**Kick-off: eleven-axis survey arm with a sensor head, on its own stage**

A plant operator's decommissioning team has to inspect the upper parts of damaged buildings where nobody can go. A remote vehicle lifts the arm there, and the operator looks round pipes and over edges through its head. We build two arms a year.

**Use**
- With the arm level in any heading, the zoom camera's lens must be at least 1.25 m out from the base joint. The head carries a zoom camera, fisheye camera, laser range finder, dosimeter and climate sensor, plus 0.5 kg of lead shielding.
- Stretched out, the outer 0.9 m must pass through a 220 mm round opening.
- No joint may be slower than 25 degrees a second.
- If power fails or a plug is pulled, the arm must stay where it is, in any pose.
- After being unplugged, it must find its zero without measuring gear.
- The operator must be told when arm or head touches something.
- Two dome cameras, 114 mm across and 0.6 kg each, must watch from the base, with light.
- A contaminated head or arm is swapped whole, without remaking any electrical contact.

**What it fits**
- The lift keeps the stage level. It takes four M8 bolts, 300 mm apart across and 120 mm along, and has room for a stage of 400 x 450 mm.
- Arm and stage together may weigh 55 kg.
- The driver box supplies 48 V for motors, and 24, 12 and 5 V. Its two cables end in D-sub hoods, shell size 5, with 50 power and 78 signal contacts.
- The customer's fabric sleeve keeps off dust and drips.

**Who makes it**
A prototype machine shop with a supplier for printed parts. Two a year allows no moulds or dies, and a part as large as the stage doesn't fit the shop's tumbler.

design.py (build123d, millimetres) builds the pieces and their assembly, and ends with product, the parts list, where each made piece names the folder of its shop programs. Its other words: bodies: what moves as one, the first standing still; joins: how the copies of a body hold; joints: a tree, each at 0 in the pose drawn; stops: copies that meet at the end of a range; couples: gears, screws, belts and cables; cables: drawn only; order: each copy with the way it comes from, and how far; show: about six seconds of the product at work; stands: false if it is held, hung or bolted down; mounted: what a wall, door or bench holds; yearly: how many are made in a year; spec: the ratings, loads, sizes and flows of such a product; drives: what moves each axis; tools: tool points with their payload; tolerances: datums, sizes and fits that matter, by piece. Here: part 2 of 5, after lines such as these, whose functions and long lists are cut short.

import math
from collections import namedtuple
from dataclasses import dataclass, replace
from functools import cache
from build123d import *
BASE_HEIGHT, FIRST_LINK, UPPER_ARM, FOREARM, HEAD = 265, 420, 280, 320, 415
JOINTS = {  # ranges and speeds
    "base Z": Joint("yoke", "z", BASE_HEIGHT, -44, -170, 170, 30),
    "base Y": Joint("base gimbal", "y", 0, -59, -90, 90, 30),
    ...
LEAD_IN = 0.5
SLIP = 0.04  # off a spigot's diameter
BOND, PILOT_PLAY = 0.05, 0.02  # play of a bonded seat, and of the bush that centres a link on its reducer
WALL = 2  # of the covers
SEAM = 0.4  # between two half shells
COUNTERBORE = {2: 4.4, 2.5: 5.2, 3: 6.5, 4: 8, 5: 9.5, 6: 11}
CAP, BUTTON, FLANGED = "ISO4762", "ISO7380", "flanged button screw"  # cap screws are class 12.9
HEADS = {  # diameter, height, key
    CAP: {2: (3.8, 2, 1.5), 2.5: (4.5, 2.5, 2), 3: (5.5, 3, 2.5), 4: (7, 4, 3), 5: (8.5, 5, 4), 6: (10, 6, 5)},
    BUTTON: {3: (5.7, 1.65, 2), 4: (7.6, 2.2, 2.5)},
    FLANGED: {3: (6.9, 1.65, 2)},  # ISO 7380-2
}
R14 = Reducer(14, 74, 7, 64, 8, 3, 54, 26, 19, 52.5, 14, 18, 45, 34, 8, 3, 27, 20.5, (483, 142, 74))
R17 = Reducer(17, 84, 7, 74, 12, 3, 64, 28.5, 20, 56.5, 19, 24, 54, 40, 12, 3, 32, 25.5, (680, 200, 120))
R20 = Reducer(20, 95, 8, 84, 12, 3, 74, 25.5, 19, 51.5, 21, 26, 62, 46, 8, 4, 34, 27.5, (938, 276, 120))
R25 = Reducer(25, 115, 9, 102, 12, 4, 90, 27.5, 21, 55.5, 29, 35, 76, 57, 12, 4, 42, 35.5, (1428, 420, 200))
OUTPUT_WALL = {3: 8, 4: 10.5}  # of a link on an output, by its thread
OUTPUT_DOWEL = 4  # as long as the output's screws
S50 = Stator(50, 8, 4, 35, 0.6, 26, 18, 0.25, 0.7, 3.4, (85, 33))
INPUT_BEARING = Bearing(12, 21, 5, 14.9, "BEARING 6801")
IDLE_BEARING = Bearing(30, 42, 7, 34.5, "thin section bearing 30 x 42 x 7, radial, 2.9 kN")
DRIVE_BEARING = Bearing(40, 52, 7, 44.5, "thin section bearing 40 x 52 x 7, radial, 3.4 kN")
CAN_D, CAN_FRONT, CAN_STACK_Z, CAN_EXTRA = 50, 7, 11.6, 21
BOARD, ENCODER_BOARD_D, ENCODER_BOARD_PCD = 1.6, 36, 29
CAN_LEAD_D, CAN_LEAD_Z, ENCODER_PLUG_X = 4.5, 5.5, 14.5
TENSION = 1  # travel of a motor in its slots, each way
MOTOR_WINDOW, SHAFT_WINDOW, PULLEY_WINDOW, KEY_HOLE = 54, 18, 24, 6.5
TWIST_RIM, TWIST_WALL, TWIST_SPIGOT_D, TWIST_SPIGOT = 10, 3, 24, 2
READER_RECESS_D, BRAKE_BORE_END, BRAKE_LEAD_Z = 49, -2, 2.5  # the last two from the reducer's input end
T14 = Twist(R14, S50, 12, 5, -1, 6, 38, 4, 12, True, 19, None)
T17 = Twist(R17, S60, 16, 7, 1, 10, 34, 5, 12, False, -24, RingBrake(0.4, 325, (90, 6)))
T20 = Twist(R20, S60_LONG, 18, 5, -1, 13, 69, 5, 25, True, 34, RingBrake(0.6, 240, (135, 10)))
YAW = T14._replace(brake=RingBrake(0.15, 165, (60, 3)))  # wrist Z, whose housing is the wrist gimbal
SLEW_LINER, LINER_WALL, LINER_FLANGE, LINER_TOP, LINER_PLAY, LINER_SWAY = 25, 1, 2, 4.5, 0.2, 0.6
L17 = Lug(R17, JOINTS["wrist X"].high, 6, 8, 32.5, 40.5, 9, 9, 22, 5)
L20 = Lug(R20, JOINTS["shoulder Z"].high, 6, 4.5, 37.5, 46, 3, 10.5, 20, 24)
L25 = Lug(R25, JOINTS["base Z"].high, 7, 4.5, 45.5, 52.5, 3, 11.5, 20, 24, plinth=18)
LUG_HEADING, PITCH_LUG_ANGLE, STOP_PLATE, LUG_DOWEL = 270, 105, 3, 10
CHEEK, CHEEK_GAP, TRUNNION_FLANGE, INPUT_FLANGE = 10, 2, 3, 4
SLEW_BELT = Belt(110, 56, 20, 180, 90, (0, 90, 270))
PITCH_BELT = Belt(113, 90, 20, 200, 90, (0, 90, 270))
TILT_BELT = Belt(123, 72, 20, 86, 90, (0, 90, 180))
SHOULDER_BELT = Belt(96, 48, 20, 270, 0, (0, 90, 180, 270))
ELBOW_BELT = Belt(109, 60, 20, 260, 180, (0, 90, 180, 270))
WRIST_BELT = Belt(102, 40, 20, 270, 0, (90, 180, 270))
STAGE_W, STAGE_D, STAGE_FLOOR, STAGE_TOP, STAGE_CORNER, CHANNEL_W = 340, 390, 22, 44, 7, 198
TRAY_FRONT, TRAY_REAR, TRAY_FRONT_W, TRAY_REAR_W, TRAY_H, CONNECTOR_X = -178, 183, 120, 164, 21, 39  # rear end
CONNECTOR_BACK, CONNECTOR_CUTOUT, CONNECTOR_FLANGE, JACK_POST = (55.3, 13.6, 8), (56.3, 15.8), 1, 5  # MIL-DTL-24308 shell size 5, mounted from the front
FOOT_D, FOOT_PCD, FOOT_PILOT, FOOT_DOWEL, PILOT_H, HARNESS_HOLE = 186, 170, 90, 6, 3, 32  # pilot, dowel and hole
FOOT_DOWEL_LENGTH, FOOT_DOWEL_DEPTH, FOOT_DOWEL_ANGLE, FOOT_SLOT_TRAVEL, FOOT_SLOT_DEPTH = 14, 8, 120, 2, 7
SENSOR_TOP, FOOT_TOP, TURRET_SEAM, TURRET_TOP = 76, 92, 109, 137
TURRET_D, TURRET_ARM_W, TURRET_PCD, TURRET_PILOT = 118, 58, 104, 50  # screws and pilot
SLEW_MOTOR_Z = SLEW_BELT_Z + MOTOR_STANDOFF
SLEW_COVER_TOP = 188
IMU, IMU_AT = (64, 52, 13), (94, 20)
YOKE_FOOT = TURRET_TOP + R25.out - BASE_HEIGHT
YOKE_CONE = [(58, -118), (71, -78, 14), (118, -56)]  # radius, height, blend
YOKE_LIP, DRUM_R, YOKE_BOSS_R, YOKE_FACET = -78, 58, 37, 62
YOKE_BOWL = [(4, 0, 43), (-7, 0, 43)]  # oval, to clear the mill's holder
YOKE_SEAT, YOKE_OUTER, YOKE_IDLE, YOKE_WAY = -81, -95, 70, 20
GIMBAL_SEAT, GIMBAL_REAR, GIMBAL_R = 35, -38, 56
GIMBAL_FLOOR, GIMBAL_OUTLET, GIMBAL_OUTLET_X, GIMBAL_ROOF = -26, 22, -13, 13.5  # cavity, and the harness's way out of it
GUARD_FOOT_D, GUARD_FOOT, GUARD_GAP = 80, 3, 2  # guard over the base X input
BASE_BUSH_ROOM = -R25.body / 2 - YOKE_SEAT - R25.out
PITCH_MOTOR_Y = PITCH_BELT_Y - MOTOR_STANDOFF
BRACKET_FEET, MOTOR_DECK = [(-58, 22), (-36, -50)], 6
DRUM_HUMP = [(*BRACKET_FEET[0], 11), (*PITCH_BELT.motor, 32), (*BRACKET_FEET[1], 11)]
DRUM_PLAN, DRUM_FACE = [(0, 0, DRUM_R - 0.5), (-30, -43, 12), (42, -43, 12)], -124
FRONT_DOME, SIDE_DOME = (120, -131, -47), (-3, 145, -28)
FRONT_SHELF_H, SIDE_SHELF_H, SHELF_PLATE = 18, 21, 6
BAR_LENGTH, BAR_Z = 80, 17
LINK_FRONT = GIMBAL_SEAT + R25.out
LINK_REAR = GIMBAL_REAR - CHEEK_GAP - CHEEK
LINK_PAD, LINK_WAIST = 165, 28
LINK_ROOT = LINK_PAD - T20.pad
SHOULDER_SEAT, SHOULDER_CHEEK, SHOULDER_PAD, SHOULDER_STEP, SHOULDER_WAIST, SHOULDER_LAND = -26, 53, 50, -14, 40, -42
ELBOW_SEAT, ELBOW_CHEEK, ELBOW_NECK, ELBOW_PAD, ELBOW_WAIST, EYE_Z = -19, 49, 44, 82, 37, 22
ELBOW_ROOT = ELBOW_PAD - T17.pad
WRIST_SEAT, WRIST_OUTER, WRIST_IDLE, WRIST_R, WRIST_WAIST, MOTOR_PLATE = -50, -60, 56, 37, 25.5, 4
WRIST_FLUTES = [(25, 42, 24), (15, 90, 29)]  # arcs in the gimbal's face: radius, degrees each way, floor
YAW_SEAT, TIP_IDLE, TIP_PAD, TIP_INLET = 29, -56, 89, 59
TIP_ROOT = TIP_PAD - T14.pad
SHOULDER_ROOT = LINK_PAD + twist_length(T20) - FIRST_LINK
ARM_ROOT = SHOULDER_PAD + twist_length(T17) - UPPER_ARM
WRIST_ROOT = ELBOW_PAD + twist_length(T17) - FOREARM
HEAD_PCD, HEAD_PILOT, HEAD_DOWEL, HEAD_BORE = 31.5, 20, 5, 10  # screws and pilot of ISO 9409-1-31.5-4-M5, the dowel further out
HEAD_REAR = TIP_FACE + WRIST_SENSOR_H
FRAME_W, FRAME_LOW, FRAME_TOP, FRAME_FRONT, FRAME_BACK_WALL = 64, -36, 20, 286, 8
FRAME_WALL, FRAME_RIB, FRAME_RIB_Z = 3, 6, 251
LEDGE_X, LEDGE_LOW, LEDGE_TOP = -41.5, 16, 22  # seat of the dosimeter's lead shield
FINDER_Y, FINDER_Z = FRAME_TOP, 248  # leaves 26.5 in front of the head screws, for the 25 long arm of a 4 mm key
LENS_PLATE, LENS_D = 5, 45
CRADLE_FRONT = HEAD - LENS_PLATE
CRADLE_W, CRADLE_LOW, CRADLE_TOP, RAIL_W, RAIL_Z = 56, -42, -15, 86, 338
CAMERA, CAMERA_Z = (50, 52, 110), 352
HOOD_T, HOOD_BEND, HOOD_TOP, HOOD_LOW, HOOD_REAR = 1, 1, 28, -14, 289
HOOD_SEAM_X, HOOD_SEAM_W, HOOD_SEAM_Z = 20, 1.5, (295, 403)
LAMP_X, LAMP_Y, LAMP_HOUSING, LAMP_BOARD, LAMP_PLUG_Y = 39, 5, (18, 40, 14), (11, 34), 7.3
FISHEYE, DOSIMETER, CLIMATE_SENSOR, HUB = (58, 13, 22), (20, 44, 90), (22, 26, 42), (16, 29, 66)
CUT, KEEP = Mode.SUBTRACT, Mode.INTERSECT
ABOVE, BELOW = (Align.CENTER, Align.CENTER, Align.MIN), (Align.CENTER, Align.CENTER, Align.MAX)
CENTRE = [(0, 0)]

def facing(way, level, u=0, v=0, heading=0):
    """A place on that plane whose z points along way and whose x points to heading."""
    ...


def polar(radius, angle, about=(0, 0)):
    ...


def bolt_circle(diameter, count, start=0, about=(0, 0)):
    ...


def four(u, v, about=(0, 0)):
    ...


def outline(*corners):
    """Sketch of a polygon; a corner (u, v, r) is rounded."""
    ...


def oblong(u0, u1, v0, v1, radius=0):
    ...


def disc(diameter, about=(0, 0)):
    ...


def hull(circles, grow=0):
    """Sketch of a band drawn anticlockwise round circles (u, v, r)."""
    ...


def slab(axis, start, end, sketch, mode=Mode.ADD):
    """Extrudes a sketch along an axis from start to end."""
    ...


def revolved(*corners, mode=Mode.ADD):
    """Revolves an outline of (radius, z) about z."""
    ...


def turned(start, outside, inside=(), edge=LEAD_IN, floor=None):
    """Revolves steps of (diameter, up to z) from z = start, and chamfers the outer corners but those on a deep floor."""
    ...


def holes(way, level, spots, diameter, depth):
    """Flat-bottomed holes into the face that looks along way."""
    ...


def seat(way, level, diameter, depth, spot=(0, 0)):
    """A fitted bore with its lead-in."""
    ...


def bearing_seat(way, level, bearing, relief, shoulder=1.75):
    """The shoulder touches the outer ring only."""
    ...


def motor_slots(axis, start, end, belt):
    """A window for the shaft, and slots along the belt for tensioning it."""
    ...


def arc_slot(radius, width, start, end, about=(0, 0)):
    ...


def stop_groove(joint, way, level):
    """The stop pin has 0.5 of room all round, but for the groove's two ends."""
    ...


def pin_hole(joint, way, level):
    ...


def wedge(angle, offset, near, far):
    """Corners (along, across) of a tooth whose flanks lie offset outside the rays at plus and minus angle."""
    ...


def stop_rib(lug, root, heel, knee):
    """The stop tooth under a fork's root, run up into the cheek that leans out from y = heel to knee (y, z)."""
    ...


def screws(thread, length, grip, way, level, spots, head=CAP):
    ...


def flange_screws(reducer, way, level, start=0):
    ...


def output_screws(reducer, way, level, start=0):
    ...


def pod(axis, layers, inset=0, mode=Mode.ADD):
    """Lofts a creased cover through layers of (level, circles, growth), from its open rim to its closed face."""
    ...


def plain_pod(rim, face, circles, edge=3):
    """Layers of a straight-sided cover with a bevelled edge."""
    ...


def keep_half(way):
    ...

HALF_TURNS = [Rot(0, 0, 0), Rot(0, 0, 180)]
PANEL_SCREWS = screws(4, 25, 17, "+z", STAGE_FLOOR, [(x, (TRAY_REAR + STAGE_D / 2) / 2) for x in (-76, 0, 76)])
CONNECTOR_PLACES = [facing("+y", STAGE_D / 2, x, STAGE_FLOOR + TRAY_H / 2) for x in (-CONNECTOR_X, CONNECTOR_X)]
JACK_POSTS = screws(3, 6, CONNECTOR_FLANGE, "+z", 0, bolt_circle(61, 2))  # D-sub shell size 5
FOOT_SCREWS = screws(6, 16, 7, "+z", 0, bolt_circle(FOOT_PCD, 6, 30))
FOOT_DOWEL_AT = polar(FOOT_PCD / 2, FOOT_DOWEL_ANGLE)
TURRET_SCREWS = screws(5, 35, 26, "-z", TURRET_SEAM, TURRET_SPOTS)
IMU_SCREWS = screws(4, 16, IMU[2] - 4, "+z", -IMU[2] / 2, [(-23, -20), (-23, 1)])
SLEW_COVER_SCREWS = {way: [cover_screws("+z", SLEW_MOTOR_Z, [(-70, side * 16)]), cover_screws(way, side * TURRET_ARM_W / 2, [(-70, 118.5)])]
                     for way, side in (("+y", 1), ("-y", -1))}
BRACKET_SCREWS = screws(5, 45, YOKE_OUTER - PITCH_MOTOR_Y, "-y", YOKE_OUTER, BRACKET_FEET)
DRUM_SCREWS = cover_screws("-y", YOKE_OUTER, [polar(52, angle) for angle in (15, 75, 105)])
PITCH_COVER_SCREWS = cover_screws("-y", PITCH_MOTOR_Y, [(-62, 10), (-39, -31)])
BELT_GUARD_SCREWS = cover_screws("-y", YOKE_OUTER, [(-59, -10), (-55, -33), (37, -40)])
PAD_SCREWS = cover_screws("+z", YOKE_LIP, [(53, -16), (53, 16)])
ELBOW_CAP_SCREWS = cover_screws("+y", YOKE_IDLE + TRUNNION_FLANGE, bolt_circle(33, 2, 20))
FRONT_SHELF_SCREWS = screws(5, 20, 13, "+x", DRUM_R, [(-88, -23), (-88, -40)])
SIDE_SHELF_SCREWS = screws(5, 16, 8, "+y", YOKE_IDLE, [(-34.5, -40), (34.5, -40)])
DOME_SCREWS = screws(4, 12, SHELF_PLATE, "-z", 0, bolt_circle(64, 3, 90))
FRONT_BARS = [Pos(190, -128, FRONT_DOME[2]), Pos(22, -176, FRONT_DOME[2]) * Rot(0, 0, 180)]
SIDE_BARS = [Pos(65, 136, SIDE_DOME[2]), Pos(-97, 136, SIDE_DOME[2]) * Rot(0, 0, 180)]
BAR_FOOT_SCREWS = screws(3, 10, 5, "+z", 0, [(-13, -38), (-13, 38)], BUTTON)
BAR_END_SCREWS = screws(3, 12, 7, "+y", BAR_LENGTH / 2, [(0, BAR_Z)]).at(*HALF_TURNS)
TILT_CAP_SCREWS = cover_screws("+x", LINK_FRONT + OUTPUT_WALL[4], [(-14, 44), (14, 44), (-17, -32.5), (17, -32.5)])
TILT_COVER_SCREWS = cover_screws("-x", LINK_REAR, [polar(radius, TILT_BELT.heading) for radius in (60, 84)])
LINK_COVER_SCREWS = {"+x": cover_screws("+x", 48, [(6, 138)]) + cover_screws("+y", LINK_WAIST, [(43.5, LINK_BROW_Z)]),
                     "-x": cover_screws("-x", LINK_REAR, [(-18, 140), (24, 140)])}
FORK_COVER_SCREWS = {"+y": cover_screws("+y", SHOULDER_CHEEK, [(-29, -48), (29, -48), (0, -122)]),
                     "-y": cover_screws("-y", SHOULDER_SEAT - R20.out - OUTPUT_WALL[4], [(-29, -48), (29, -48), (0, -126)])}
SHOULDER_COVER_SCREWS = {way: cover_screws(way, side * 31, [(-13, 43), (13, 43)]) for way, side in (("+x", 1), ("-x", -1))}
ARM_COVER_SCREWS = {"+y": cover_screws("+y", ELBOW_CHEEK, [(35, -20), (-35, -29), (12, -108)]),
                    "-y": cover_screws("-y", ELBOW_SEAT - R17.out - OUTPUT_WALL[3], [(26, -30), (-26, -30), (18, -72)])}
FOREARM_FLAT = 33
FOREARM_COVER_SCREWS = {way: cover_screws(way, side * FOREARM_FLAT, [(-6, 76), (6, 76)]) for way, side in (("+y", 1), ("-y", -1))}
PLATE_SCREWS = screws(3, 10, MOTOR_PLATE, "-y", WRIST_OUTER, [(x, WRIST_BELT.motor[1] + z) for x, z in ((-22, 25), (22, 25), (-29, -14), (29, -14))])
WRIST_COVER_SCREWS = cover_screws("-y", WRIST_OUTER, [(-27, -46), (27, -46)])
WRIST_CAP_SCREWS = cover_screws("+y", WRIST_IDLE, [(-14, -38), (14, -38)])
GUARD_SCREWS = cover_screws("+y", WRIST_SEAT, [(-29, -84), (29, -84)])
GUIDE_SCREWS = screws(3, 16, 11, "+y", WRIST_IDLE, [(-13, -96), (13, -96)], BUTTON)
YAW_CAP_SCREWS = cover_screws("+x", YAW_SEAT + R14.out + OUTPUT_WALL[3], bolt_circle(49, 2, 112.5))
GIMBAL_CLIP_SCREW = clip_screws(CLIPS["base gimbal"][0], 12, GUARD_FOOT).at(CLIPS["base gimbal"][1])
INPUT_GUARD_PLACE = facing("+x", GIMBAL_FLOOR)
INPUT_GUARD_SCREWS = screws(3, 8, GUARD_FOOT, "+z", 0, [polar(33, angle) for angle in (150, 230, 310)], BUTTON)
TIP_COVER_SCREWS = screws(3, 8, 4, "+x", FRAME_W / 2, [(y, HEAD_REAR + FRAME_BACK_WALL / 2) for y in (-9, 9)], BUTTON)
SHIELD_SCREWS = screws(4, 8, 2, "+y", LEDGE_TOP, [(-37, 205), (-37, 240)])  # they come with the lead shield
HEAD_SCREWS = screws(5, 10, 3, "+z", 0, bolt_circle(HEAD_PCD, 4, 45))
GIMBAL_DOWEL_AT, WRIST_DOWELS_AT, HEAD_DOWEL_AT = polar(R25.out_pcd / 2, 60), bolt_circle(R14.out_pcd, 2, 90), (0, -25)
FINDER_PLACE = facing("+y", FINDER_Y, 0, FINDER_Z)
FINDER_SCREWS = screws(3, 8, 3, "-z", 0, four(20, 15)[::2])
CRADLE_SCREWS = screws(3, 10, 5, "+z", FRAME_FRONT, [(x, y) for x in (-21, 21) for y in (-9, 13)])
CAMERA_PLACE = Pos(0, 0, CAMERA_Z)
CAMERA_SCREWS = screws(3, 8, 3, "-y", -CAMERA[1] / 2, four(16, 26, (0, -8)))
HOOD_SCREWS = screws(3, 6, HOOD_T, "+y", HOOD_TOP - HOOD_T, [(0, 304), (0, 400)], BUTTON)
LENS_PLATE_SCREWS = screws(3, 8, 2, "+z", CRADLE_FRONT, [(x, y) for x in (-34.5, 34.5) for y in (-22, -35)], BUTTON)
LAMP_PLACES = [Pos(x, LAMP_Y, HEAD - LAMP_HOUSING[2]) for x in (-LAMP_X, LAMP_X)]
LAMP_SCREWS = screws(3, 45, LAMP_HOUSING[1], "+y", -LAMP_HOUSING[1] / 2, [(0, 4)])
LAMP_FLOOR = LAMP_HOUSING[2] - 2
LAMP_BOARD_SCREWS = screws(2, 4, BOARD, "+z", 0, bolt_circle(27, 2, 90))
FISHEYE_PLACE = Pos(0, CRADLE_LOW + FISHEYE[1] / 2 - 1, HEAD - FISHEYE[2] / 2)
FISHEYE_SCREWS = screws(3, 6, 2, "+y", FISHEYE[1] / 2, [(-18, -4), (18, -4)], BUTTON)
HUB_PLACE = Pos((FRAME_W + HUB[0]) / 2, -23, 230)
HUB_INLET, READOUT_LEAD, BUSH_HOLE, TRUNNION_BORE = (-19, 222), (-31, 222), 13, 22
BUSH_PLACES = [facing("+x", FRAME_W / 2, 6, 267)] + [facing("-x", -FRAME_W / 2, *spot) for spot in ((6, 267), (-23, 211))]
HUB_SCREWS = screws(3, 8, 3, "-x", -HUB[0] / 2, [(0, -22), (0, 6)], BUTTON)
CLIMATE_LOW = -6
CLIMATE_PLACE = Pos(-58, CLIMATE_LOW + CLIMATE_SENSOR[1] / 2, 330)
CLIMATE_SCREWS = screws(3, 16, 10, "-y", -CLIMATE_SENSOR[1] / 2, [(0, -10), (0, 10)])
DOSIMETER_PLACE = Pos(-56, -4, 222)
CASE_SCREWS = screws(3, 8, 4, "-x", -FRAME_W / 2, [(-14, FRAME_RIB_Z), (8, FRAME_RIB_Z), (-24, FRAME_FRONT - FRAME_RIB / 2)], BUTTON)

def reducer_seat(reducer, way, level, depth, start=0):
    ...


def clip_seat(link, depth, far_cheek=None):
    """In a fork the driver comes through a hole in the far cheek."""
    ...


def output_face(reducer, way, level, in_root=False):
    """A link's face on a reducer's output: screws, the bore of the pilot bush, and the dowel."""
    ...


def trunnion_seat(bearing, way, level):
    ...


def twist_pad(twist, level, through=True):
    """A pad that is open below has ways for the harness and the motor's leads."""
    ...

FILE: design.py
def make_connector_panel():
    with BuildPart() as panel:
        slab("y", TRAY_REAR, STAGE_D / 2, oblong(-TRAY_REAR_W / 2, TRAY_REAR_W / 2, STAGE_FLOOR, STAGE_FLOOR + TRAY_H))
        with BuildSketch(*CONNECTOR_PLACES):
            RectangleRounded(*CONNECTOR_CUTOUT, 3.3)
        extrude(amount=TRAY_REAR - STAGE_D / 2, mode=CUT)
        JACK_POSTS.at(*CONNECTOR_PLACES).tap()
        PANEL_SCREWS.clear(sink=TRAY_H)
    return panel.part


def make_foot_flange():
    height = FOOT_TOP - SENSOR_TOP
    with BuildPart() as flange:
        turned(0, [(FOOT_D, height)], [(FOOT_PILOT, PILOT_H + 0.5), (SLEW_LINER + LINER_PLAY, height - PILOT_H - 0.5), (TURRET_PILOT, height)])
        FOOT_SCREWS.clear(sink=height)
        TURRET_SCREWS.at(Pos(0, 0, -SENSOR_TOP)).clear(sink=height)
        IMU_SCREWS.at(Pos(*IMU_AT, height + IMU[2] / 2)).tap()
        with BuildSketch():
            with Locations(FOOT_DOWEL_AT):
                SlotCenterToCenter(FOOT_SLOT_TRAVEL, FOOT_DOWEL + SLIP, rotation=FOOT_DOWEL_ANGLE)
        extrude(amount=FOOT_SLOT_DEPTH, mode=CUT)
    return flange.part


def turret_plan(end):
    """The neck with the arm that carries the slew motor."""
    half_width = TURRET_ARM_W / 2
    with BuildSketch(mode=Mode.PRIVATE) as plan:
        Circle(TURRET_D / 2)
        Polygon((0, half_width), (end, half_width), (end, -half_width), (0, -half_width), align=None)
        fillet(plan.vertices().group_by(Axis.X)[1], 9)
        fillet(plan.vertices().group_by(Axis.X)[0], 24)
    return plan.sketch


def belt_way():
    return hull([(0, 0, 32), (*SLEW_BELT.motor, 20)])


def make_turret_base():
    with BuildPart() as base:
        slab("z", FOOT_TOP, TURRET_SEAM, turret_plan(-SLEW_BELT.span - CAN_D / 2))
        slab("z", FOOT_TOP + 4, TURRET_SEAM, belt_way(), CUT)
        slab("z", FOOT_TOP - PILOT_H, FOOT_TOP, disc(TURRET_PILOT - 2 * SLIP))
        holes("+z", TURRET_SEAM, CENTRE, HARNESS_HOLE, TURRET_SEAM)
        holes("+z", TURRET_SEAM, SLEW_BELT.slots, KEY_HOLE, TURRET_SEAM)
        slab("z", FOOT_TOP, TURRET_SEAM, oblong(-10, 10, -TURRET_D, 0.3 - TURRET_D / 2), CUT)  # land round the hole
        holes("-y", -TURRET_D / 2, [(0, 104)], 3, 7)
        holes("-y", -TURRET_ARM_W / 2, [(-104, 102)], 3, 6)
        TURRET_SCREWS.clear()
    return base.part


def make_turret():
    with BuildPart() as turret:
        slab("z", TURRET_SEAM, SLEW_MOTOR_Z, turret_plan(-SLEW_BELT.span - CAN_D / 2))
        slab("z", SLEW_MOTOR_Z, TURRET_TOP, disc(R25.od - 1))
        slab("z", TURRET_SEAM, SLEW_MOTOR_Z - MOTOR_DECK, belt_way(), CUT)
        reducer_seat(R25, "+z", TURRET_TOP, TURRET_TOP - TURRET_SEAM, R25.half_pitch)
        motor_slots("z", TURRET_SEAM, SLEW_MOTOR_Z, SLEW_BELT)
        slab("z", TURRET_SEAM, SLEW_MOTOR_Z, disc(PULLEY_WINDOW, (9 - SLEW_BELT.span, 0)), CUT)  # the motor lifts out with its pulley
        TURRET_SCREWS.tap()
        for top, side in SLEW_COVER_SCREWS.values():
            top.tap(MOTOR_DECK)
            side.tap()
    return turret.part


# ================================================================ base gimbal
def flare_line():
    """The outline that the yoke's neck is revolved from."""
    return FilletPolyline(*[corner[:2] for corner in YOKE_CONE], radius=YOKE_CONE[1][2]).wire()


def make_yoke():
    low, inner, skirt = YOKE_CONE[0][1], YOKE_IDLE - CHEEK, R25.pcd + 9
    behind_cheek = bolt_circle(R25.out_pcd, R25.out_screws, 15) + [polar(R25.pcd / 2, angle) for angle in (240, 300)]
    with BuildPart() as yoke:
        slab("y", YOKE_OUTER, 0, hull([(0, 0, DRUM_R), (*BRACKET_FEET[0], 8), (-58, low - 10, 8), (DRUM_R - 8, low - 10, 8)]))
        slab("y", 0, YOKE_IDLE, hull([(0, 0, YOKE_BOSS_R), (-36, -58, 8), (-36, low - 10, 8), (36, low - 10, 8), (36, -58, 8)]))
        slab("y", 0, YOKE_IDLE, oblong(-66, DRUM_R, low, YOKE_LIP))
        slab("x", -70, 70, outline((YOKE_SEAT, 70), (YOKE_SEAT, -62.5, 10.5), (-60, YOKE_LIP, 12), (inner, YOKE_LIP, 12), (inner, 70)), CUT)
        revolved((0, low), *YOKE_CONE, (YOKE_CONE[-1][0] + 10, YOKE_CONE[-1][1]), (YOKE_CONE[-1][0] + 10, 70), (0, 70), mode=KEEP)
        slab("x", -70, 70, outline((YOKE_FACET, low), (YOKE_FACET, -92, 12), (YOKE_IDLE + 1, -74), (YOKE_IDLE + 1, low)), CUT)
        slab("z", YOKE_FOOT + OUTPUT_WALL[4], YOKE_LIP, hull(YOKE_BOWL), CUT)
        holes("-z", low, CENTRE, skirt, YOKE_FOOT - L25.drop - low)
        with BuildSketch(mode=Mode.PRIVATE) as track:  # the lug's track, which the stop tooth closes
            Circle(skirt / 2)
            add(oblong(-L25.tooth / 2, L25.tooth / 2, L25.near, skirt), mode=CUT)
            fillet(track.vertices().group_by(Axis.Y)[-1], 2.5)
        slab("z", YOKE_FOOT - L25.drop, YOKE_FOOT, track.sketch, CUT)
        output_face(R25, "+z", YOKE_FOOT)
        seat("-y", YOKE_OUTER, R25.body, YOKE_SEAT - YOKE_OUTER)
        flange_screws(R25, "+y", YOKE_SEAT).tap(YOKE_SEAT - YOKE_OUTER)
        trunnion_seat(IDLE_BEARING, "+y", YOKE_IDLE)
        holes("+y", YOKE_IDLE, behind_cheek, COUNTERBORE[4], CHEEK)  # driver's way
        holes("+y", YOKE_IDLE, [(0, -55.5)], YOKE_WAY, CHEEK)  # way of the harness
        holes("+z", YOKE_LIP, [(0, 36)], YOKE_WAY + 3, 3)
        for fixing in (BRACKET_SCREWS, DRUM_SCREWS, BELT_GUARD_SCREWS, FRONT_SHELF_SCREWS, PAD_SCREWS):
            fixing.tap()
        SIDE_SHELF_SCREWS.tap(CHEEK)
    return yoke.part

def make_base_gimbal():
    driven, idle = YOKE_SEAT + R25.out, YOKE_IDLE - CHEEK - CHEEK_GAP
    with BuildPart() as gimbal:
        side = [(driven, 36, 3), (-26, GIMBAL_R, 20), (26, GIMBAL_R, 20), (idle, 36, 3)]
        slab("x", GIMBAL_REAR, GIMBAL_SEAT, outline(*side, *[(y, -z, r) for y, z, r in side[::-1]]))
        belly = [(GIMBAL_SEAT, -60), (18, -60), (GIMBAL_FLOOR, -49), (GIMBAL_REAR, -36)]
        slab("y", driven, idle, outline(*belly, (GIMBAL_REAR, 60), (GIMBAL_SEAT, 60)), KEEP)  # the top stays square round the stop groove
        flank = PITCH_LUG_ANGLE - JOINTS["base Y"].high - (180 - L25.turn)  # the stop tooth on its rib
        slab("x", -9, 9, oblong(driven, -26, 33, L25.far))
        slab("y", driven - L25.drop, driven, outline(*[(x, z) for z, x in wedge(flank, L25.tooth / 2, L25.near, L25.far)]))
        reducer_seat(R25, "+x", GIMBAL_SEAT, R25.depth + 1)
        holes("+x", GIMBAL_SEAT, CENTRE, R25.body - 2, GIMBAL_SEAT - GIMBAL_FLOOR)
        bearing_seat("-x", GIMBAL_REAR, DRIVE_BEARING, 5)
        bearing_seat("+y", idle, IDLE_BEARING, 16, shoulder=0.8)
        output_screws(R25, "+y", driven, 15).clear(sink=idle - driven)
        holes("-y", driven, CENTRE, R25.pilot, 24)
        holes("-y", driven, [GIMBAL_DOWEL_AT], OUTPUT_DOWEL, 30)
        stop_groove("base X", "-x", GIMBAL_REAR)
        holes("+z", GIMBAL_R, [(GIMBAL_OUTLET_X, 0)], GIMBAL_OUTLET, 18)
        holes("-z", -GIMBAL_R, [(-8, 0)], 28, 18)
        for fixing in (INPUT_GUARD_SCREWS.at(INPUT_GUARD_PLACE), GIMBAL_CLIP_SCREW):
            fixing.tap(GIMBAL_FLOOR - GIMBAL_REAR)  # through, from the rear face
    return gimbal.part


def make_input_guard():
    """Stands on the gimbal's floor and shuts the base X input's shaft, flange and screw heads off from the harness."""
    reach = GIMBAL_SEAT - GIMBAL_FLOOR
    tube, bell = INPUT_BEARING.bore / 2 + 1 + GUARD_GAP, R25.in_d / 2 + GUARD_GAP
    bottom, rim = reach + R25.tail - INPUT_FLANGE - HEADS[CAP][3][1] - GUARD_GAP, reach - R25.depth - LEAD_IN
    with BuildPart() as guard:
        revolved((tube, 0), (GUARD_FOOT_D / 2, 0), (GUARD_FOOT_D / 2, GUARD_FOOT), (tube + WALL, GUARD_FOOT, 2), (tube + WALL, bottom - WALL, 2),
                 (bell + WALL, bottom - WALL, 4), (bell + WALL, rim), (bell, rim), (bell, bottom, 2), (tube, bottom, 1))
        INPUT_GUARD_SCREWS.clear()
        GIMBAL_CLIP_SCREW.at(INPUT_GUARD_PLACE.inverse()).clear()
    return guard.part


def make_motor_bracket():
    deck = PITCH_MOTOR_Y + MOTOR_DECK
    with BuildPart() as bracket:
        slab("y", PITCH_MOTOR_Y, deck, hull([(*BRACKET_FEET[0], 7), (*PITCH_BELT.motor, CAN_D / 2 + 1), (*BRACKET_FEET[1], 7)]))
        for foot in BRACKET_FEET:
            slab("y", deck, YOKE_OUTER, disc(13, foot))
        motor_slots("y", PITCH_MOTOR_Y, deck, PITCH_BELT)
        BRACKET_SCREWS.clear()
        PITCH_COVER_SCREWS.tap(MOTOR_DECK)
    return bracket.part


def make_front_shelf():
    top, lug = FRONT_DOME[2], DRUM_R + FRONT_SHELF_SCREWS.grip
    with BuildPart() as shelf:
        slab("z", top - FRONT_SHELF_H, top, outline((DRUM_R, -78), (194, -78), (200, -84), (200, -178), (186, -192), (80, -192, 12), (40, -223, 6), (12, -223, 4),
                                               (12, -127), (DRUM_R, -127, 7)))
        slab("x", 0, 210, outline((-130, top - FRONT_SHELF_H), (-180, top - SHELF_PLATE), (-230, top - SHELF_PLATE), (-230, top - FRONT_SHELF_H)), CUT)
        slab("z", top - FRONT_SHELF_H, top - SHELF_PLATE, outline((0, -120), (lug, -120), (lug, -83, 9), (194, -83, 14), (194, -240), (0, -240)), CUT)
        slab("x", DRUM_R, lug, oblong(YOKE_OUTER, YOKE_SEAT, top, -16))  # lug
        FRONT_SHELF_SCREWS.clear()
        DOME_SCREWS.at(Pos(*FRONT_DOME)).clear()
        BAR_FOOT_SCREWS.at(*FRONT_BARS).tap(SHELF_PLATE)
        holes("+z", top, [FRONT_DOME[:2]], 20, SHELF_PLATE)
        holes("+x", 200, [(-98, top - 9), (-122, top - 9)], 3, 6)
    return shelf.part


def make_side_shelf():
    top, edge = SIDE_DOME[2], 182
    with BuildPart() as shelf:
        slab("z", top - SIDE_SHELF_H, top, outline((44, YOKE_IDLE), (74, 92), (74, edge, 6), (-106, edge, 6), (-106, 92), (-44, YOKE_IDLE)))
        slab("x", -110, 80, outline((84, top - SIDE_SHELF_H), (edge - 26, top - SHELF_PLATE), (edge, top - SHELF_PLATE), (edge, top - SIDE_SHELF_H)), CUT)
        slab("z", top - SIDE_SHELF_H, top - SHELF_PLATE, outline((42, YOKE_IDLE + 8, 9), (69, 97, 9), (69, 220), (-101, 220), (-101, 97, 9), (-42, YOKE_IDLE + 8, 9)), CUT)
        slab("z", top - SIDE_SHELF_H, top, oblong(-YOKE_WAY / 2, YOKE_WAY / 2, YOKE_IDLE - 10, YOKE_IDLE + 17, 7), CUT)  # way of the harness
        SIDE_SHELF_SCREWS.clear()
        DOME_SCREWS.at(Pos(*SIDE_DOME)).clear()
        BAR_FOOT_SCREWS.at(*SIDE_BARS).tap(SHELF_PLATE)
        holes("+z", top, [SIDE_DOME[:2]], 20, SHELF_PLATE)
        holes("+x", 74, [(104, top - 11), (118, top - 9), (104, top - 3.5), (118, top - 3.5)], 3, 5)
    return shelf.part


def make_lamp_bracket():
    inner, outer = BAR_LENGTH / 2, BAR_LENGTH / 2 + BAR_END_SCREWS.grip
    with BuildPart() as bracket:
        slab("z", 0, BAR_FOOT_SCREWS.grip, oblong(-8, 8, -outer - 4, outer + 4, 3))
        for side in (1, -1):
            slab("z", 0, BAR_FOOT_SCREWS.grip, oblong(-17, 0, side * 34, side * (outer + 4), 3))
            slab("y", side * inner, side * outer, outline((-7, 0), (7, 0), (6, BAR_Z + 7, 4), (-6, BAR_Z + 7, 4)))
        BAR_FOOT_SCREWS.clear()
        BAR_END_SCREWS.clear()
    return bracket.part


# ================================================================ links
def make_first_link():
    front, rear = LINK_FRONT + OUTPUT_WALL[4], LINK_REAR + CHEEK
    with BuildPart() as link:
        slab("y", -45, 45, outline((front, -45), (front, 55, 12), (48, 85, 12), (48, 152), (40, LINK_PAD), (-40, LINK_PAD), (LINK_REAR, 152), (LINK_REAR, -45),
                                   (rear, -45), (rear, LINK_ROOT, 11), (39, LINK_ROOT, 11), (39, 80, 12), (LINK_FRONT, 52, 12), (LINK_FRONT, -45)))
        slab("x", LINK_REAR, front, hull([(0, 0, 40), (26, LINK_PAD + 12, 10), (-20, LINK_PAD + 12, 10)]), KEEP)
        for side, waist in ((-1, 15), (1, LINK_WAIST)):
            slab("x", 31, front, outline((side * 50, 0), (side * waist, 80, 30), (side * waist, LINK_PAD), (side * 50, LINK_PAD)), CUT)
        output_face(R25, "+x", LINK_FRONT)
        trunnion_seat(DRIVE_BEARING, "-x", LINK_REAR)
        motor_slots("x", LINK_REAR, rear, TILT_BELT)
        slab("x", LINK_REAR, rear, oblong(TILT_BELT.motor[0], 50, TILT_BELT.motor[1] - 4.5, TILT_BELT.motor[1] + 4.5), CUT)  # motor shaft's way in
        slab("x", LINK_REAR, rear, oblong(-8, 8, -50, 0), CUT)  # input shaft's way in
        twist_pad(T20, LINK_PAD)
        pin_hole("base X", "-x", LINK_REAR)
        clip_seat("first link", T20.pad)
        for fixing in (TILT_CAP_SCREWS, TILT_COVER_SCREWS, *LINK_COVER_SCREWS.values()):
            fixing.tap()
    return link.part


def fork_section(left, left_wall, right, root, root_wall, knee, heel):
    """The U of a fork across its cheeks: outer faces at left and right, drawn in from z = knee to a root 2 x heel wide."""
    floor, top = root + root_wall, 50
    return outline((left, top), (left, knee, 10), (-heel, root), (heel, root), (right, knee, 10), (right, top), (right - CHEEK, top),
                   (right - CHEEK, knee + 2, 11), (heel - 4, floor, 11), (4 - heel, floor, 11), (left + left_wall, knee + 2, 11), (left + left_wall, top))


def make_shoulder_fork():
    output, wall, knee, heel = SHOULDER_SEAT - R20.out, OUTPUT_WALL[4], -136, 38
    with BuildPart() as fork:
        slab("x", -45, 45, fork_section(output - wall, wall, SHOULDER_CHEEK, SHOULDER_ROOT, wall, knee, heel))
        slab("y", -60, 60, hull([(0, 0, 40), (-18, -100, 20), (-21, SHOULDER_ROOT - 8, 6), (21, SHOULDER_ROOT - 8, 6), (18, -100, 20)]), KEEP)
        stop_rib(L20, SHOULDER_ROOT, heel, (SHOULDER_CHEEK, knee))
        pin_hole("shoulder Y", "+y", SHOULDER_CHEEK)
        clip_seat("shoulder fork", wall, SHOULDER_CHEEK)
        output_face(R20, "+z", SHOULDER_ROOT, in_root=True)
        output_face(R20, "-y", output)
        trunnion_seat(DRIVE_BEARING, "+y", SHOULDER_CHEEK)
        motor_slots("y", SHOULDER_CHEEK - CHEEK, SHOULDER_CHEEK, SHOULDER_BELT)
        slab("y", output - wall, output, disc(MOTOR_WINDOW, SHOULDER_BELT.motor), CUT)
        for fixing in FORK_COVER_SCREWS.values():
            fixing.tap()
    return fork.part


def pitch_housing(reducer, level, cheek):
    """Bores of a link that carries its own reducer between a fork's cheeks."""
    side = cheek - CHEEK - CHEEK_GAP
    reducer_seat(reducer, "-y", level, reducer.depth + 1)
    holes("-y", level, CENTRE, reducer.body - 2, side - level - 11)
    bearing_seat("+y", side, DRIVE_BEARING, 4)


def make_shoulder_body():
    radius, side = R20.od / 2, SHOULDER_CHEEK - CHEEK - CHEEK_GAP
    waist, pad = (0, 0, SHOULDER_WAIST), [(29, SHOULDER_PAD - 4, 4), (-29, SHOULDER_PAD - 4, 4)]
    with BuildPart() as body:
        slab("y", SHOULDER_SEAT, SHOULDER_STEP, hull([(0, 0, radius), *pad]))
        slab("y", SHOULDER_STEP, side - 7, hull([waist, (-6, SHOULDER_LAND + 4, 4), (6, SHOULDER_LAND + 4, 4), waist, *pad]))
        slab("y", side - 7, side, disc(2 * SHOULDER_WAIST - 1))
        pitch_housing(R20, SHOULDER_SEAT, SHOULDER_CHEEK)
        stop_groove("shoulder Y", "+y", side)
        twist_pad(T17, SHOULDER_PAD, through=False)
        for start, depth in ((0, 11), (25, 15), (32, 19), (39, 26)):  # way of the harness
            slab("z", SHOULDER_PAD - depth, SHOULDER_PAD, hull([(start, 0, 7), (60, 0, 7)]), CUT)
        clip_seat("shoulder body", 8)
        for fixing in SHOULDER_COVER_SCREWS.values():
            fixing.tap()
            with Locations(*fixing.places):
                Cylinder(5.5, 12, align=ABOVE, mode=CUT)
    return body.part


def make_upper_arm():
    output, wall = ELBOW_SEAT - R17.out, OUTPUT_WALL[3]
    left, right, floor, knee, heel = output - wall, ELBOW_CHEEK - CHEEK, ARM_ROOT + wall, (ELBOW_CHEEK, -125), 32
    with BuildPart() as arm:
        slab("x", -45, 45, outline((left, 50), (left, -90, 10), (-34, ARM_ROOT), (heel, ARM_ROOT), (*knee, 10), (ELBOW_CHEEK, 50),
                                   (right, 50), (right, floor, 8.5), (-29.5, floor, 8.5), (output, -90, 10), (output, 50)))
        slab("y", -60, 60, hull([(0, 0, 39), (-18, -100, 20), (-20, ARM_ROOT - 7, 5), (20, ARM_ROOT - 7, 5)]), KEEP)
        stop_rib(L17, ARM_ROOT, heel, knee)
        pin_hole("elbow Y", "+y", ELBOW_CHEEK)
        clip_seat("upper arm", wall, ELBOW_CHEEK)
        output_face(R17, "+z", ARM_ROOT, in_root=True)
        output_face(R17, "-y", output)
        trunnion_seat(DRIVE_BEARING, "+y", ELBOW_CHEEK)
        motor_slots("y", right, ELBOW_CHEEK, ELBOW_BELT)
        x, z = ELBOW_BELT.motor
        slab("y", left, -28, hull([(x, z, CAN_D / 2 + 1), (x - 40, z, CAN_D / 2 + 1)]), CUT)
        ARM_COVER_SCREWS["+y"].tap()
        ARM_COVER_SCREWS["-y"].tap(wall)
    return arm.part


def make_elbow_body():
    radius, side, neck = R17.od / 2, ELBOW_CHEEK - CHEEK - CHEEK_GAP, R17.body + 2 * TWIST_WALL
    with BuildPart() as body:
        slab("z", ELBOW_NECK, ELBOW_PAD, disc(neck))
        slab("z", ELBOW_NECK, ELBOW_PAD, oblong(-neck, neck, -FOREARM_FLAT, FOREARM_FLAT), KEEP)
        for end, reach in ((7, radius), (side, ELBOW_WAIST)):
            slab("y", ELBOW_SEAT, end, disc(2 * reach))
            slab("y", ELBOW_SEAT, end, oblong(-reach, reach, 0, ELBOW_NECK))
        pitch_housing(R17, ELBOW_SEAT, ELBOW_CHEEK)
        stop_groove("elbow Y", "+y", side)
        holes("+y", side, [(-27, 35), (27, 35)], 13, 44)  # to save weight
        slab("x", -radius, radius, oblong(-25, 25, ELBOW_NECK + 3, ELBOW_ROOT, 9), CUT)
        twist_pad(T17, ELBOW_PAD)
        clip_seat("elbow body", 8)
        holes("-x", -radius, [(0, EYE_Z)], 5, 13)
        for fixing in FOREARM_COVER_SCREWS.values():
            fixing.tap()
    return body.part


def make_wrist_fork():
    floor, inner = WRIST_ROOT + OUTPUT_WALL[3], WRIST_IDLE - CHEEK
    with BuildPart() as fork:
        slab("x", -WRIST_R, WRIST_R, outline((WRIST_OUTER, 50), (WRIST_OUTER, WRIST_ROOT, 11), (WRIST_IDLE, WRIST_ROOT, 13), (WRIST_IDLE, 50),
                                             (inner, 50), (inner, floor, 12), (WRIST_SEAT, floor, 12), (WRIST_SEAT, 50)))
        slab("y", WRIST_OUTER, WRIST_IDLE, hull([(0, 0, WRIST_R), (0, 2 * WRIST_ROOT, WRIST_R)]), KEEP)
        slab("z", WRIST_ROOT - L17.drop, WRIST_ROOT, oblong(-L17.tooth / 2, L17.tooth / 2, L17.near, L17.far))  # stop tooth
        pin_hole("wrist Y", "+y", WRIST_IDLE)
        output_face(R17, "+z", WRIST_ROOT, in_root=True)
        seat("-y", WRIST_OUTER, R14.body, CHEEK)
        trunnion_seat(IDLE_BEARING, "+y", WRIST_IDLE)
        holes("-y", WRIST_OUTER, [WRIST_BELT.motor], MOTOR_WINDOW - 1, CHEEK + 4)
        slab("y", inner - 3, WRIST_IDLE, oblong(-28, 28, -133, -108, 9), CUT)  # way of the harness
        slab("y", inner, WRIST_IDLE, oblong(-28, 28, -80, -48, 9), CUT)  # to save weight
        slab("y", WRIST_OUTER, WRIST_SEAT - 2, oblong(-22, 22, -76, -38, 11), CUT)
        flange = flange_screws(R14, "+y", WRIST_SEAT, R14.half_pitch)
        holes("+y", WRIST_IDLE, [(place.position.X, place.position.Z) for place in flange.places + GUARD_SCREWS.places], KEY_HOLE, CHEEK)  # driver's way
        for fixing in (flange, PLATE_SCREWS, WRIST_COVER_SCREWS, WRIST_CAP_SCREWS, GUARD_SCREWS, GUIDE_SCREWS):
            fixing.tap(CHEEK)
    return fork.part


def make_motor_plate():
    z = WRIST_BELT.motor[1]
    with BuildPart() as plate:
        slab("y", WRIST_OUTER - MOTOR_PLATE, WRIST_OUTER, hull([(22, z + 25, 4), (-22, z + 25, 4), (-29, z - 14, 4), (29, z - 14, 4)]))
        motor_slots("y", WRIST_OUTER - MOTOR_PLATE, WRIST_OUTER, WRIST_BELT)
        PLATE_SCREWS.clear()
    return plate.part


WRIST_OUTPUT_SCREWS = screws(3, 8, 4, "+y", WRIST_SEAT + R14.out, four(*polar(R14.out_pcd / 2, 67.5)))
YAW_PLACE = facing("+x", YAW_SEAT, heading=180)
YAW_SET_SCREW = facing("+z", S50.od / 2 + 6, YAW_SEAT + YAW.stator_seat + S50.stack / 2)
READER_SCREWS = screws(2, 6, 2.5, "+z", 0, [(0, -6), (0, 6)])


def reader_place(twist):
    """Beside the leads' hole, with its screws inside the stator's bore."""
    return Pos(twist.lead_side * (twist.stator.bore / 2 - 3), 0, twist.reader_seat)


def make_wrist_gimbal():
    driven, top, far = WRIST_SEAT + R14.out, WRIST_IDLE - CHEEK - CHEEK_GAP, TIP_IDLE + CHEEK + CHEEK_GAP
    with BuildPart() as gimbal:
        side = [(driven, 23, 2), (-10, 32, 24), (10, 32, 24), (23, WRIST_WAIST, 12), (top, WRIST_WAIST, 0)]
        slab("x", far, YAW_SEAT - 10, outline(*side, *[(y, -z, r) for y, z, r in side[::-1]]))
        side = [(top - 1, WRIST_WAIST, 1), (0, 0, WRIST_R), (driven + 2, 22.5, 2)]
        slab("x", YAW_SEAT - 10, YAW_SEAT, hull(side + [(y, -z, r) for y, z, r in side[::-1]]))
        seat("+x", YAW_SEAT, R14.body, -R14.tail - BRAKE_BORE_END)
        YAW_FLANGE_SCREWS.tap()
        holes("+x", YAW_SEAT, CENTRE, S50.od + BOND, -YAW.stator_seat)
        holes("+x", YAW_SEAT, CENTRE, S50.od - 2, -YAW.reader_seat)
        holes("+z", WRIST_R, [(YAW_SET_SCREW.position.X, 0)], 4, 14)
        READER_SCREWS.at(YAW_READER).tap(8)
        bearing_seat("-x", far, IDLE_BEARING, 4, shoulder=1.25)
        bearing_seat("+y", top, IDLE_BEARING, 2)
        stop_groove("wrist Y", "+y", top)
        stop_groove("wrist Z", "-x", far)
        holes("+y", top, CENTRE, R14.pilot + 1, top)  # way of the harness from one trunnion to the other
        slab("x", far, 0, oblong(26.2, 36.2, -8, 8, 4.5), CUT)
        slab("y", 3, top, oblong(-35.5, -22, -7, 7, 4.5), CUT)
        slab("z", -WRIST_R, 0, oblong(-39, -23, 25.5, 36.6, 5.2), CUT)
        holes("-x", far, CENTRE, 18, 14)
        for radius, reach, floor in WRIST_FLUTES:
            slab("z", floor, WRIST_R, arc_slot(radius, 5, 90 - reach, 90 + reach, (-4, 0)), CUT)
        WRIST_OUTPUT_SCREWS.clear(sink=top - driven)
        holes("-y", driven, CENTRE, R14.pilot, -driven)
        holes("-y", driven, WRIST_DOWELS_AT, OUTPUT_DOWEL, -driven)
    return gimbal.part


YAW_READER = YAW_PLACE * Rot(0, 0, 90) * reader_place(YAW)
YAW_FLANGE_SCREWS = screws(3, 12, R14.flange, "+x", YAW_SEAT, [polar(R14.pcd / 2, 45 * k) for k in range(-3, 4)])


def make_tip_fork():
    output, inner = YAW_SEAT + R14.out, TIP_IDLE + CHEEK
    near = output + OUTPUT_WALL[3]
    with BuildPart() as fork:
        slab("x", TIP_IDLE, near, hull([(0, 0, 30), (0, TIP_PAD + 5, 20)]))
        slab("y", -45, 45, outline((near, -45), (near, 52, 14), (32, TIP_PAD), (-34, TIP_PAD), (TIP_IDLE, TIP_ROOT - 6, 14), (TIP_IDLE, -45),
                                   (inner, -45), (inner, TIP_ROOT - 10, 9), (-30, TIP_ROOT, 9), (26, TIP_ROOT, 9), (output, 49, 9), (output, -45)), KEEP)
        output_face(R14, "+x", output)
        trunnion_seat(IDLE_BEARING, "-x", TIP_IDLE)
        twist_pad(T14, TIP_PAD)
        slab("z", TIP_ROOT, TIP_PAD, disc(48, (0, -41)), CUT)  # room for the wrist's belt cover
        pin_hole("wrist Z", "-x", TIP_IDLE)
        slab("x", 20, near, disc(16, (0, 68)), CUT)
        holes("-x", TIP_IDLE, [(0, TIP_INLET)], BUSH_HOLE, CHEEK)  # way of the harness
        YAW_CAP_SCREWS.tap(OUTPUT_WALL[3])
    return fork.part


# ================================================================ head
def make_head_frame():
    x, inside, back = FRAME_W / 2, FRAME_W / 2 - FRAME_WALL, HEAD_REAR + FRAME_BACK_WALL
    with BuildPart() as frame:
        slab("z", HEAD_REAR, FRAME_FRONT, oblong(-x, x, FRAME_LOW, FRAME_TOP))
        slab("z", HEAD_REAR, FRAME_RIB_Z, oblong(LEDGE_X, -inside, LEDGE_LOW, LEDGE_TOP))
        SHIELD_SCREWS.tap(LEDGE_TOP - LEDGE_LOW)
        for start, end in ((back, FRAME_RIB_Z - FRAME_RIB / 2), (FRAME_RIB_Z + FRAME_RIB / 2, FRAME_FRONT - FRAME_RIB)):
            slab("y", FRAME_LOW, FINDER_Y - FINDER_SCREWS.grip, oblong(-inside, inside, start, end, 6.5), CUT)
        slab("y", FRAME_LOW, FRAME_TOP, oblong(-22, 22, back, FINDER_Z - 25, 5.5), CUT)  # a bent key's way to the upper head screws
        slab("z", FRAME_RIB_Z - FRAME_RIB / 2, FRAME_FRONT, oblong(-22, 22, FRAME_LOW + 5, -19, 5.5), CUT)  # to save weight
        holes("-x", -x, [tuple(HUB_SCREWS.at(HUB_PLACE).places[1].position)[1:]], KEY_HOLE, FRAME_WALL)  # driver's way
        seat("-z", HEAD_REAR, HEAD_PILOT, PILOT_H + 0.5)
        holes("-z", HEAD_REAR, [(0, -5)], 13, FRAME_BACK_WALL + 10)
        holes("-z", HEAD_REAR, [HEAD_DOWEL_AT], HEAD_DOWEL, FRAME_BACK_WALL)
        HEAD_SCREWS.at(Pos(0, 0, HEAD_REAR)).clear(sink=FRAME_FRONT - HEAD_REAR)
        with Locations(*BUSH_PLACES, facing("+x", x, *HUB_INLET)):  # ways of the leads
            Cylinder(BUSH_HOLE / 2, 6, align=BELOW, mode=CUT)
        holes("+x", x, [READOUT_LEAD], CAN_LEAD_D, FRAME_WALL)
        FINDER_SCREWS.at(FINDER_PLACE).clear()
        HUB_SCREWS.at(HUB_PLACE).clear()
        CRADLE_SCREWS.tap(6)
        CASE_SCREWS.tap()
        TIP_COVER_SCREWS.at(*HALF_TURNS).tap()
    return frame.part

def make_camera_cradle():
    x, rail, bed, wall = CRADLE_W / 2, RAIL_W / 2, -CAMERA[1] / 2, FRAME_FRONT + CRADLE_SCREWS.grip
    side = [(x, FRAME_FRONT, 0), (x, RAIL_Z, 6), (rail, RAIL_Z, 3), (rail, CRADLE_FRONT, 0)]
    with BuildPart() as cradle:
        slab("y", CRADLE_LOW, CRADLE_TOP, outline(*side, *[(-u, v, r) for u, v, r in side[::-1]]))
        slab("y", bed, CRADLE_TOP, oblong(-x - 1, x + 1, wall, HEAD), CUT)
        slab("z", FRAME_FRONT, wall, oblong(-x + 2, x - 2, CRADLE_TOP, HOOD_TOP - 3))
        pocket = [(x - 3, wall + 3, 6), (x - 3, RAIL_Z + 3, 3), (rail - 7, RAIL_Z + 3, 6), (rail - 7, 384, 6)]
        slab("y", CRADLE_LOW, bed - CAMERA_SCREWS.grip, outline(*pocket, *[(-u, v, r) for u, v, r in pocket[::-1]]), CUT)
        slab("y", CRADLE_LOW, bed - 4, oblong(-30, 30, HEAD - FISHEYE[2] - 5, HEAD + 10, 6), CUT)
        for way in (oblong(-9, 9, 380, 392), oblong(x - 6, x + 3, 304, 326)):  # ways of the fisheye's plug and lead
            slab("y", CRADLE_LOW, bed - 4, way, CUT)
        slab("z", FRAME_FRONT, wall, oblong(-17, 17, CRADLE_TOP, HOOD_TOP + 10, 6), CUT)
        for sign, way in ((1, "+x"), (-1, "-x")):
            slab("x", sign * (rail - 9), sign * rail, oblong(bed, CRADLE_TOP - 2, RAIL_Z + 14, 400, 4.2), CUT)
            holes(way, sign * rail, [(-32, 358), (-32, 391)], 3, 7)
        CRADLE_SCREWS.clear()
        CAMERA_SCREWS.at(CAMERA_PLACE).clear()
        FISHEYE_SCREWS.at(FISHEYE_PLACE).clear(sink=2)
        for fixing in (LENS_PLATE_SCREWS, LAMP_SCREWS.at(*LAMP_PLACES)):
            fixing.tap()
    return cradle.part


def make_lens_plate():
    x, rail = CRADLE_W / 2 + 1, RAIL_W / 2
    side = [(x - 5, HOOD_TOP + 1, 0), (x, HOOD_TOP - 4, 0), (x, CRADLE_TOP - 1, 2.5), (rail, CRADLE_TOP - 1, 0), (rail, CRADLE_LOW, 3), (x + 1, CRADLE_LOW, 0), (x + 1, -29, 2.5)]
    with BuildPart() as plate:
        slab("z", CRADLE_FRONT, HEAD, outline(*side, *[(-u, v, r) for u, v, r in side[::-1]]))
        seat("+z", HEAD, LENS_D + 1, LENS_PLATE)
        LENS_PLATE_SCREWS.clear(sink=LENS_PLATE)
    return plate.part


def make_camera_hood():
    def channel(inset, low):
        x, radius = CRADLE_W / 2 - inset, HOOD_BEND + HOOD_T - inset
        return outline((-x, low), (x, low), (x, HOOD_TOP - inset, radius), (-x, HOOD_TOP - inset, radius))

    with BuildPart() as hood:
        slab("z", HOOD_REAR, CRADLE_FRONT - 1, channel(0, HOOD_LOW))
        slab("z", HOOD_REAR, CRADLE_FRONT, channel(HOOD_T, HOOD_LOW - 1), CUT)
        for x in (-HOOD_SEAM_X, HOOD_SEAM_X):
            slab("y", 0, HOOD_TOP, oblong(x - HOOD_SEAM_W / 2, x + HOOD_SEAM_W / 2, *HOOD_SEAM_Z), CUT)
        HOOD_SCREWS.clear()
    return hood.part


def make_lamp_housing():
    with BuildPart() as housing:
        Box(*LAMP_HOUSING, align=ABOVE)
        chamfer(housing.edges().filter_by(Axis.Y), 1.5)
        slab("z", LAMP_FLOOR, LAMP_HOUSING[2], oblong(-LAMP_BOARD[0] / 2 - 0.5, LAMP_BOARD[0] / 2 + 0.5, -LAMP_HOUSING[1], LAMP_HOUSING[1]), CUT)
        LAMP_SCREWS.clear()
        LAMP_BOARD_SCREWS.at(Pos(0, 0, LAMP_FLOOR)).tap()
    return housing.part


def make_lamp_board():
    with BuildPart() as board:
        Box(*LAMP_BOARD, BOARD, align=ABOVE)
        with Locations(*LAMP_BOARD_SCREWS.places):
            Hole(1.1)
    return board.part


def make_dosimeter_case():
    x, y, z = DOSIMETER_PLACE.position
    with BuildPart() as case:
        slab("z", 150, 272, oblong(x - 14, x + 14, y - 26, y + 26, 4))
        chamfer(case.faces().filter_by(Axis.Z).edges(), 1.5)
        slab("x", x, -FRAME_W / 2, oblong(y - 18, LEDGE_LOW - 0.5, 222, 257, 4))
        slab("x", x + 2, -FRAME_W / 2, oblong(y - 25, y - 4, 240, FRAME_FRONT + 2, 3))
        slab("y", CLIMATE_LOW - CLIMATE_SCREWS.grip, CLIMATE_LOW, oblong(x - 12, x + 11, 266, 346, 4))
        slab("y", y - 26, y + DOSIMETER[1] / 2, oblong(x - DOSIMETER[0] / 2 - 0.4, x + DOSIMETER[0] / 2 + 0.4, 154, 268), CUT)
        CASE_SCREWS.clear(sink=50)
        CLIMATE_SCREWS.at(CLIMATE_PLACE).clear()
        POCKET_SCREWS.at(DOSIMETER_PLACE, READOUT_PLACE).clear(sink=2)
        holes("+x", x + 14, [(y, 163)], 8, 6)
    return case.part


READOUT, READOUT_PLACE = (20, 44, 20), DOSIMETER_PLACE * Pos(0, 0, -57)
POCKET_SCREWS = screws(3, 6, 2, "+y", DOSIMETER[1] / 2, [(-5, -4), (5, 4)], BUTTON)


# ================================================================ white covers
def slew_cover(way):
    """Split lengthwise, so that its halves come off sideways from under the yoke."""
    x, side, bridge = -SLEW_BELT.span, TURRET_ARM_W / 2, TURRET_TOP + R25.flange
    low, high = ([(x, 0, 28.5), (x - 12, -duct, 9), (x + reach, -duct, 9), (x + reach, 18, 9)] for reach, duct in ((22, 32), (19, 28)))
    tower = [(SLEW_MOTOR_Z, low, 0), (SLEW_COVER_TOP - 3, high, 0), (SLEW_COVER_TOP, high, -3)]
    with BuildPart() as cover:
        pod("z", tower)
        slab("x", -98, -92, outline((-42, SLEW_MOTOR_Z), (-38, SLEW_COVER_TOP - 4), (-35, SLEW_COVER_TOP - 4), (-35, SLEW_MOTOR_Z)))
        slab("y", -side, 7 - side, outline((x + 24, bridge - 1), (x + 36, bridge - 1), (x + 27, SLEW_COVER_TOP - 4), (x + 24, SLEW_COVER_TOP - 4)))  # gusset
        slab("z", TURRET_SEAM + 4, bridge, oblong(x + 19, -40, -side - 3, side + 3, 2))
        slab("z", TURRET_SEAM, SLEW_MOTOR_Z, oblong(x, 0, -side, side), CUT)
        slab("z", TURRET_SEAM, bridge - WALL, oblong(x, 0, -9, 9), CUT)
        slab("z", TURRET_SEAM, SLEW_MOTOR_Z, disc(TURRET_D + 10), CUT)
        slab("z", SLEW_MOTOR_Z, bridge, disc(TURRET_D), CUT)
        pod("z", tower, WALL, CUT)
        keep_half(way)
        for fixing, sink in zip(SLEW_COVER_SCREWS[way], (bridge - SLEW_MOTOR_Z, 0)):
            fixing.clear(sink)
    return cover.part


def make_slew_front_cover():
    return slew_cover("-y")


def make_slew_rear_cover():
    return slew_cover("+y")


def make_yoke_pad():
    ledge = YOKE_LIP + PAD_SCREWS.grip  # clears the tilt cap at the base Y stop
    with BuildPart() as pad:
        slab("z", YOKE_LIP - 11, YOKE_LIP + 5, disc(164, (-14, 0)))
        slab("y", -30, 30, outline((48, YOKE_LIP), (DRUM_R + 0.3, YOKE_LIP), (DRUM_R + 0.3, YOKE_LIP - 11), (70, YOKE_LIP - 11), (70, YOKE_LIP - 1),
                                   (62, YOKE_LIP + 5), (57, YOKE_LIP + 5), (52, ledge), (48, ledge)), KEEP)
        with BuildSketch(Plane.XY.offset(YOKE_LIP - 6)):
            add(disc(170, (-14, 0)))
            add(disc(162.4, (-14, 0)), mode=CUT)
        extrude(amount=1, mode=CUT)
        PAD_SCREWS.clear(sink=5)
    return pad.part


def shell(shape, *cuts):
    """A cover's hollow body, and the body half a wall inside its skin, which trims the bosses."""
    with BuildPart() as inside:
        shape(WALL / 2, Mode.ADD)
    with BuildPart() as hollow:
        shape(0, Mode.ADD)
        shape(WALL, CUT)
        for cut in cuts:
            slab(*cut, CUT)
    return hollow.part, inside.part


def cap(axis, pods, fixing, *cuts):
    """A one-piece cover of one or more pods."""
    def shape(inset, mode):
        for layers in pods:
            pod(axis, layers, inset, mode)

    hollow, inside = shell(shape, *cuts)
    with BuildPart() as cover:
        add(hollow)
        fixing.bosses(inside)
    return cover.part


@cache
def drum_shell():
    can = [(*polar(shift, PITCH_BELT.heading, PITCH_BELT.motor), 29) for shift in (-TENSION, TENSION)]

    def shape(inset, mode):
        for layers in (plain_pod(YOKE_OUTER, DRUM_FACE, DRUM_PLAN), plain_pod(YOKE_OUTER, -141, DRUM_HUMP, 1.5), plain_pod(-132, -211, can)):
            pod("y", layers, inset, mode)

    return shell(shape, ("z", -64, -46, oblong(-71, -60, -208.5, -167, 3)))


def make_pitch_motor_cover():
    """Draws off along the motor, and frees the drum cover."""
    hollow, inside = drum_shell()
    with BuildPart() as cover:
        add(hollow)
        slab("y", YOKE_OUTER, -220, hull(DRUM_HUMP, SEAM), KEEP)
        PITCH_COVER_SCREWS.bosses(inside)
    return cover.part


def make_drum_cover():
    """Open below, so that it lifts straight up from behind the shelf."""
    hollow, inside = drum_shell()
    with BuildPart() as cover:
        add(hollow)
        slab("y", YOKE_OUTER, -220, hull(DRUM_HUMP, 2 * SEAM), CUT)
        slab("y", YOKE_OUTER, DRUM_FACE, drum_sill(SEAM), CUT)
        DRUM_SCREWS.bosses(inside)
    return cover.part


def drum_sill(grow=0):
    return oblong(-40, R25.body / 2 + 1 + grow, -60, -50 + grow)


def make_belt_guard():
    back = YOKE_OUTER - BELT_GUARD_SCREWS.grip
    with BuildPart() as guard:
        add(drum_shell()[0])
        slab("y", YOKE_OUTER, DRUM_FACE, drum_sill(), KEEP)
        slab("y", YOKE_OUTER, DRUM_FACE, hull(DRUM_HUMP, 2 * SEAM), CUT)
        slab("y", back, YOKE_OUTER, hull(DRUM_HUMP, -WALL - 0.5))
        slab("y", back, YOKE_OUTER, outline((-38, -28), (-22, -54), (43, -54), (43, -28)))
        holes("+y", YOKE_OUTER, CENTRE, R25.body + 1, BELT_GUARD_SCREWS.grip)
        holes("+y", YOKE_OUTER, BRACKET_FEET, 19, BELT_GUARD_SCREWS.grip)
        holes("+y", YOKE_OUTER, PITCH_BELT.slots, KEY_HOLE, BELT_GUARD_SCREWS.grip)
        BELT_GUARD_SCREWS.clear()
    return guard.part


def make_cable_elbow():
    rim = YOKE_IDLE + TRUNNION_FLANGE
    return cap("y", [plain_pod(rim, rim + 14, [(0, 0.1, 22.4), (0, -0.1, 22.4)], 1.5)], ELBOW_CAP_SCREWS, ("z", -30, -15, oblong(-YOKE_WAY / 2, YOKE_WAY / 2, rim - 1, rim + 11.5)))


def make_tilt_cap():
    rim = LINK_FRONT + OUTPUT_WALL[4]
    plate = [(0, 0, 39), (-17, -32.5, 7), (17, -32.5, 7), (0, 0, 39), (14, 44, 8), (-14, 44, 8)]
    with BuildPart() as cover:
        pod("x", plain_pod(rim, rim + 6, plate, 1.5))
        with Locations(facing("+x", rim)):
            Cylinder(35, 8, align=ABOVE)
            Cylinder(28, 15, align=ABOVE)
        fillet(cover.edges().group_by(Axis.X)[-1], 3)
        holes("-x", rim, CENTRE, R25.out_pcd + 8, 5)
        holes("-x", rim, CENTRE, 50, 12)
        slab("x", LINK_FRONT + BASE_BUSH_ROOM, rim + 12, disc(R25.shaft))  # a collar keeps the fork bush in
        holes("-x", rim, CENTRE, R25.shaft - 2 * WALL, 12)
        holes("-x", rim, CENTRE, 11, 15)
        TILT_CAP_SCREWS.clear(sink=10)
    return cover.part
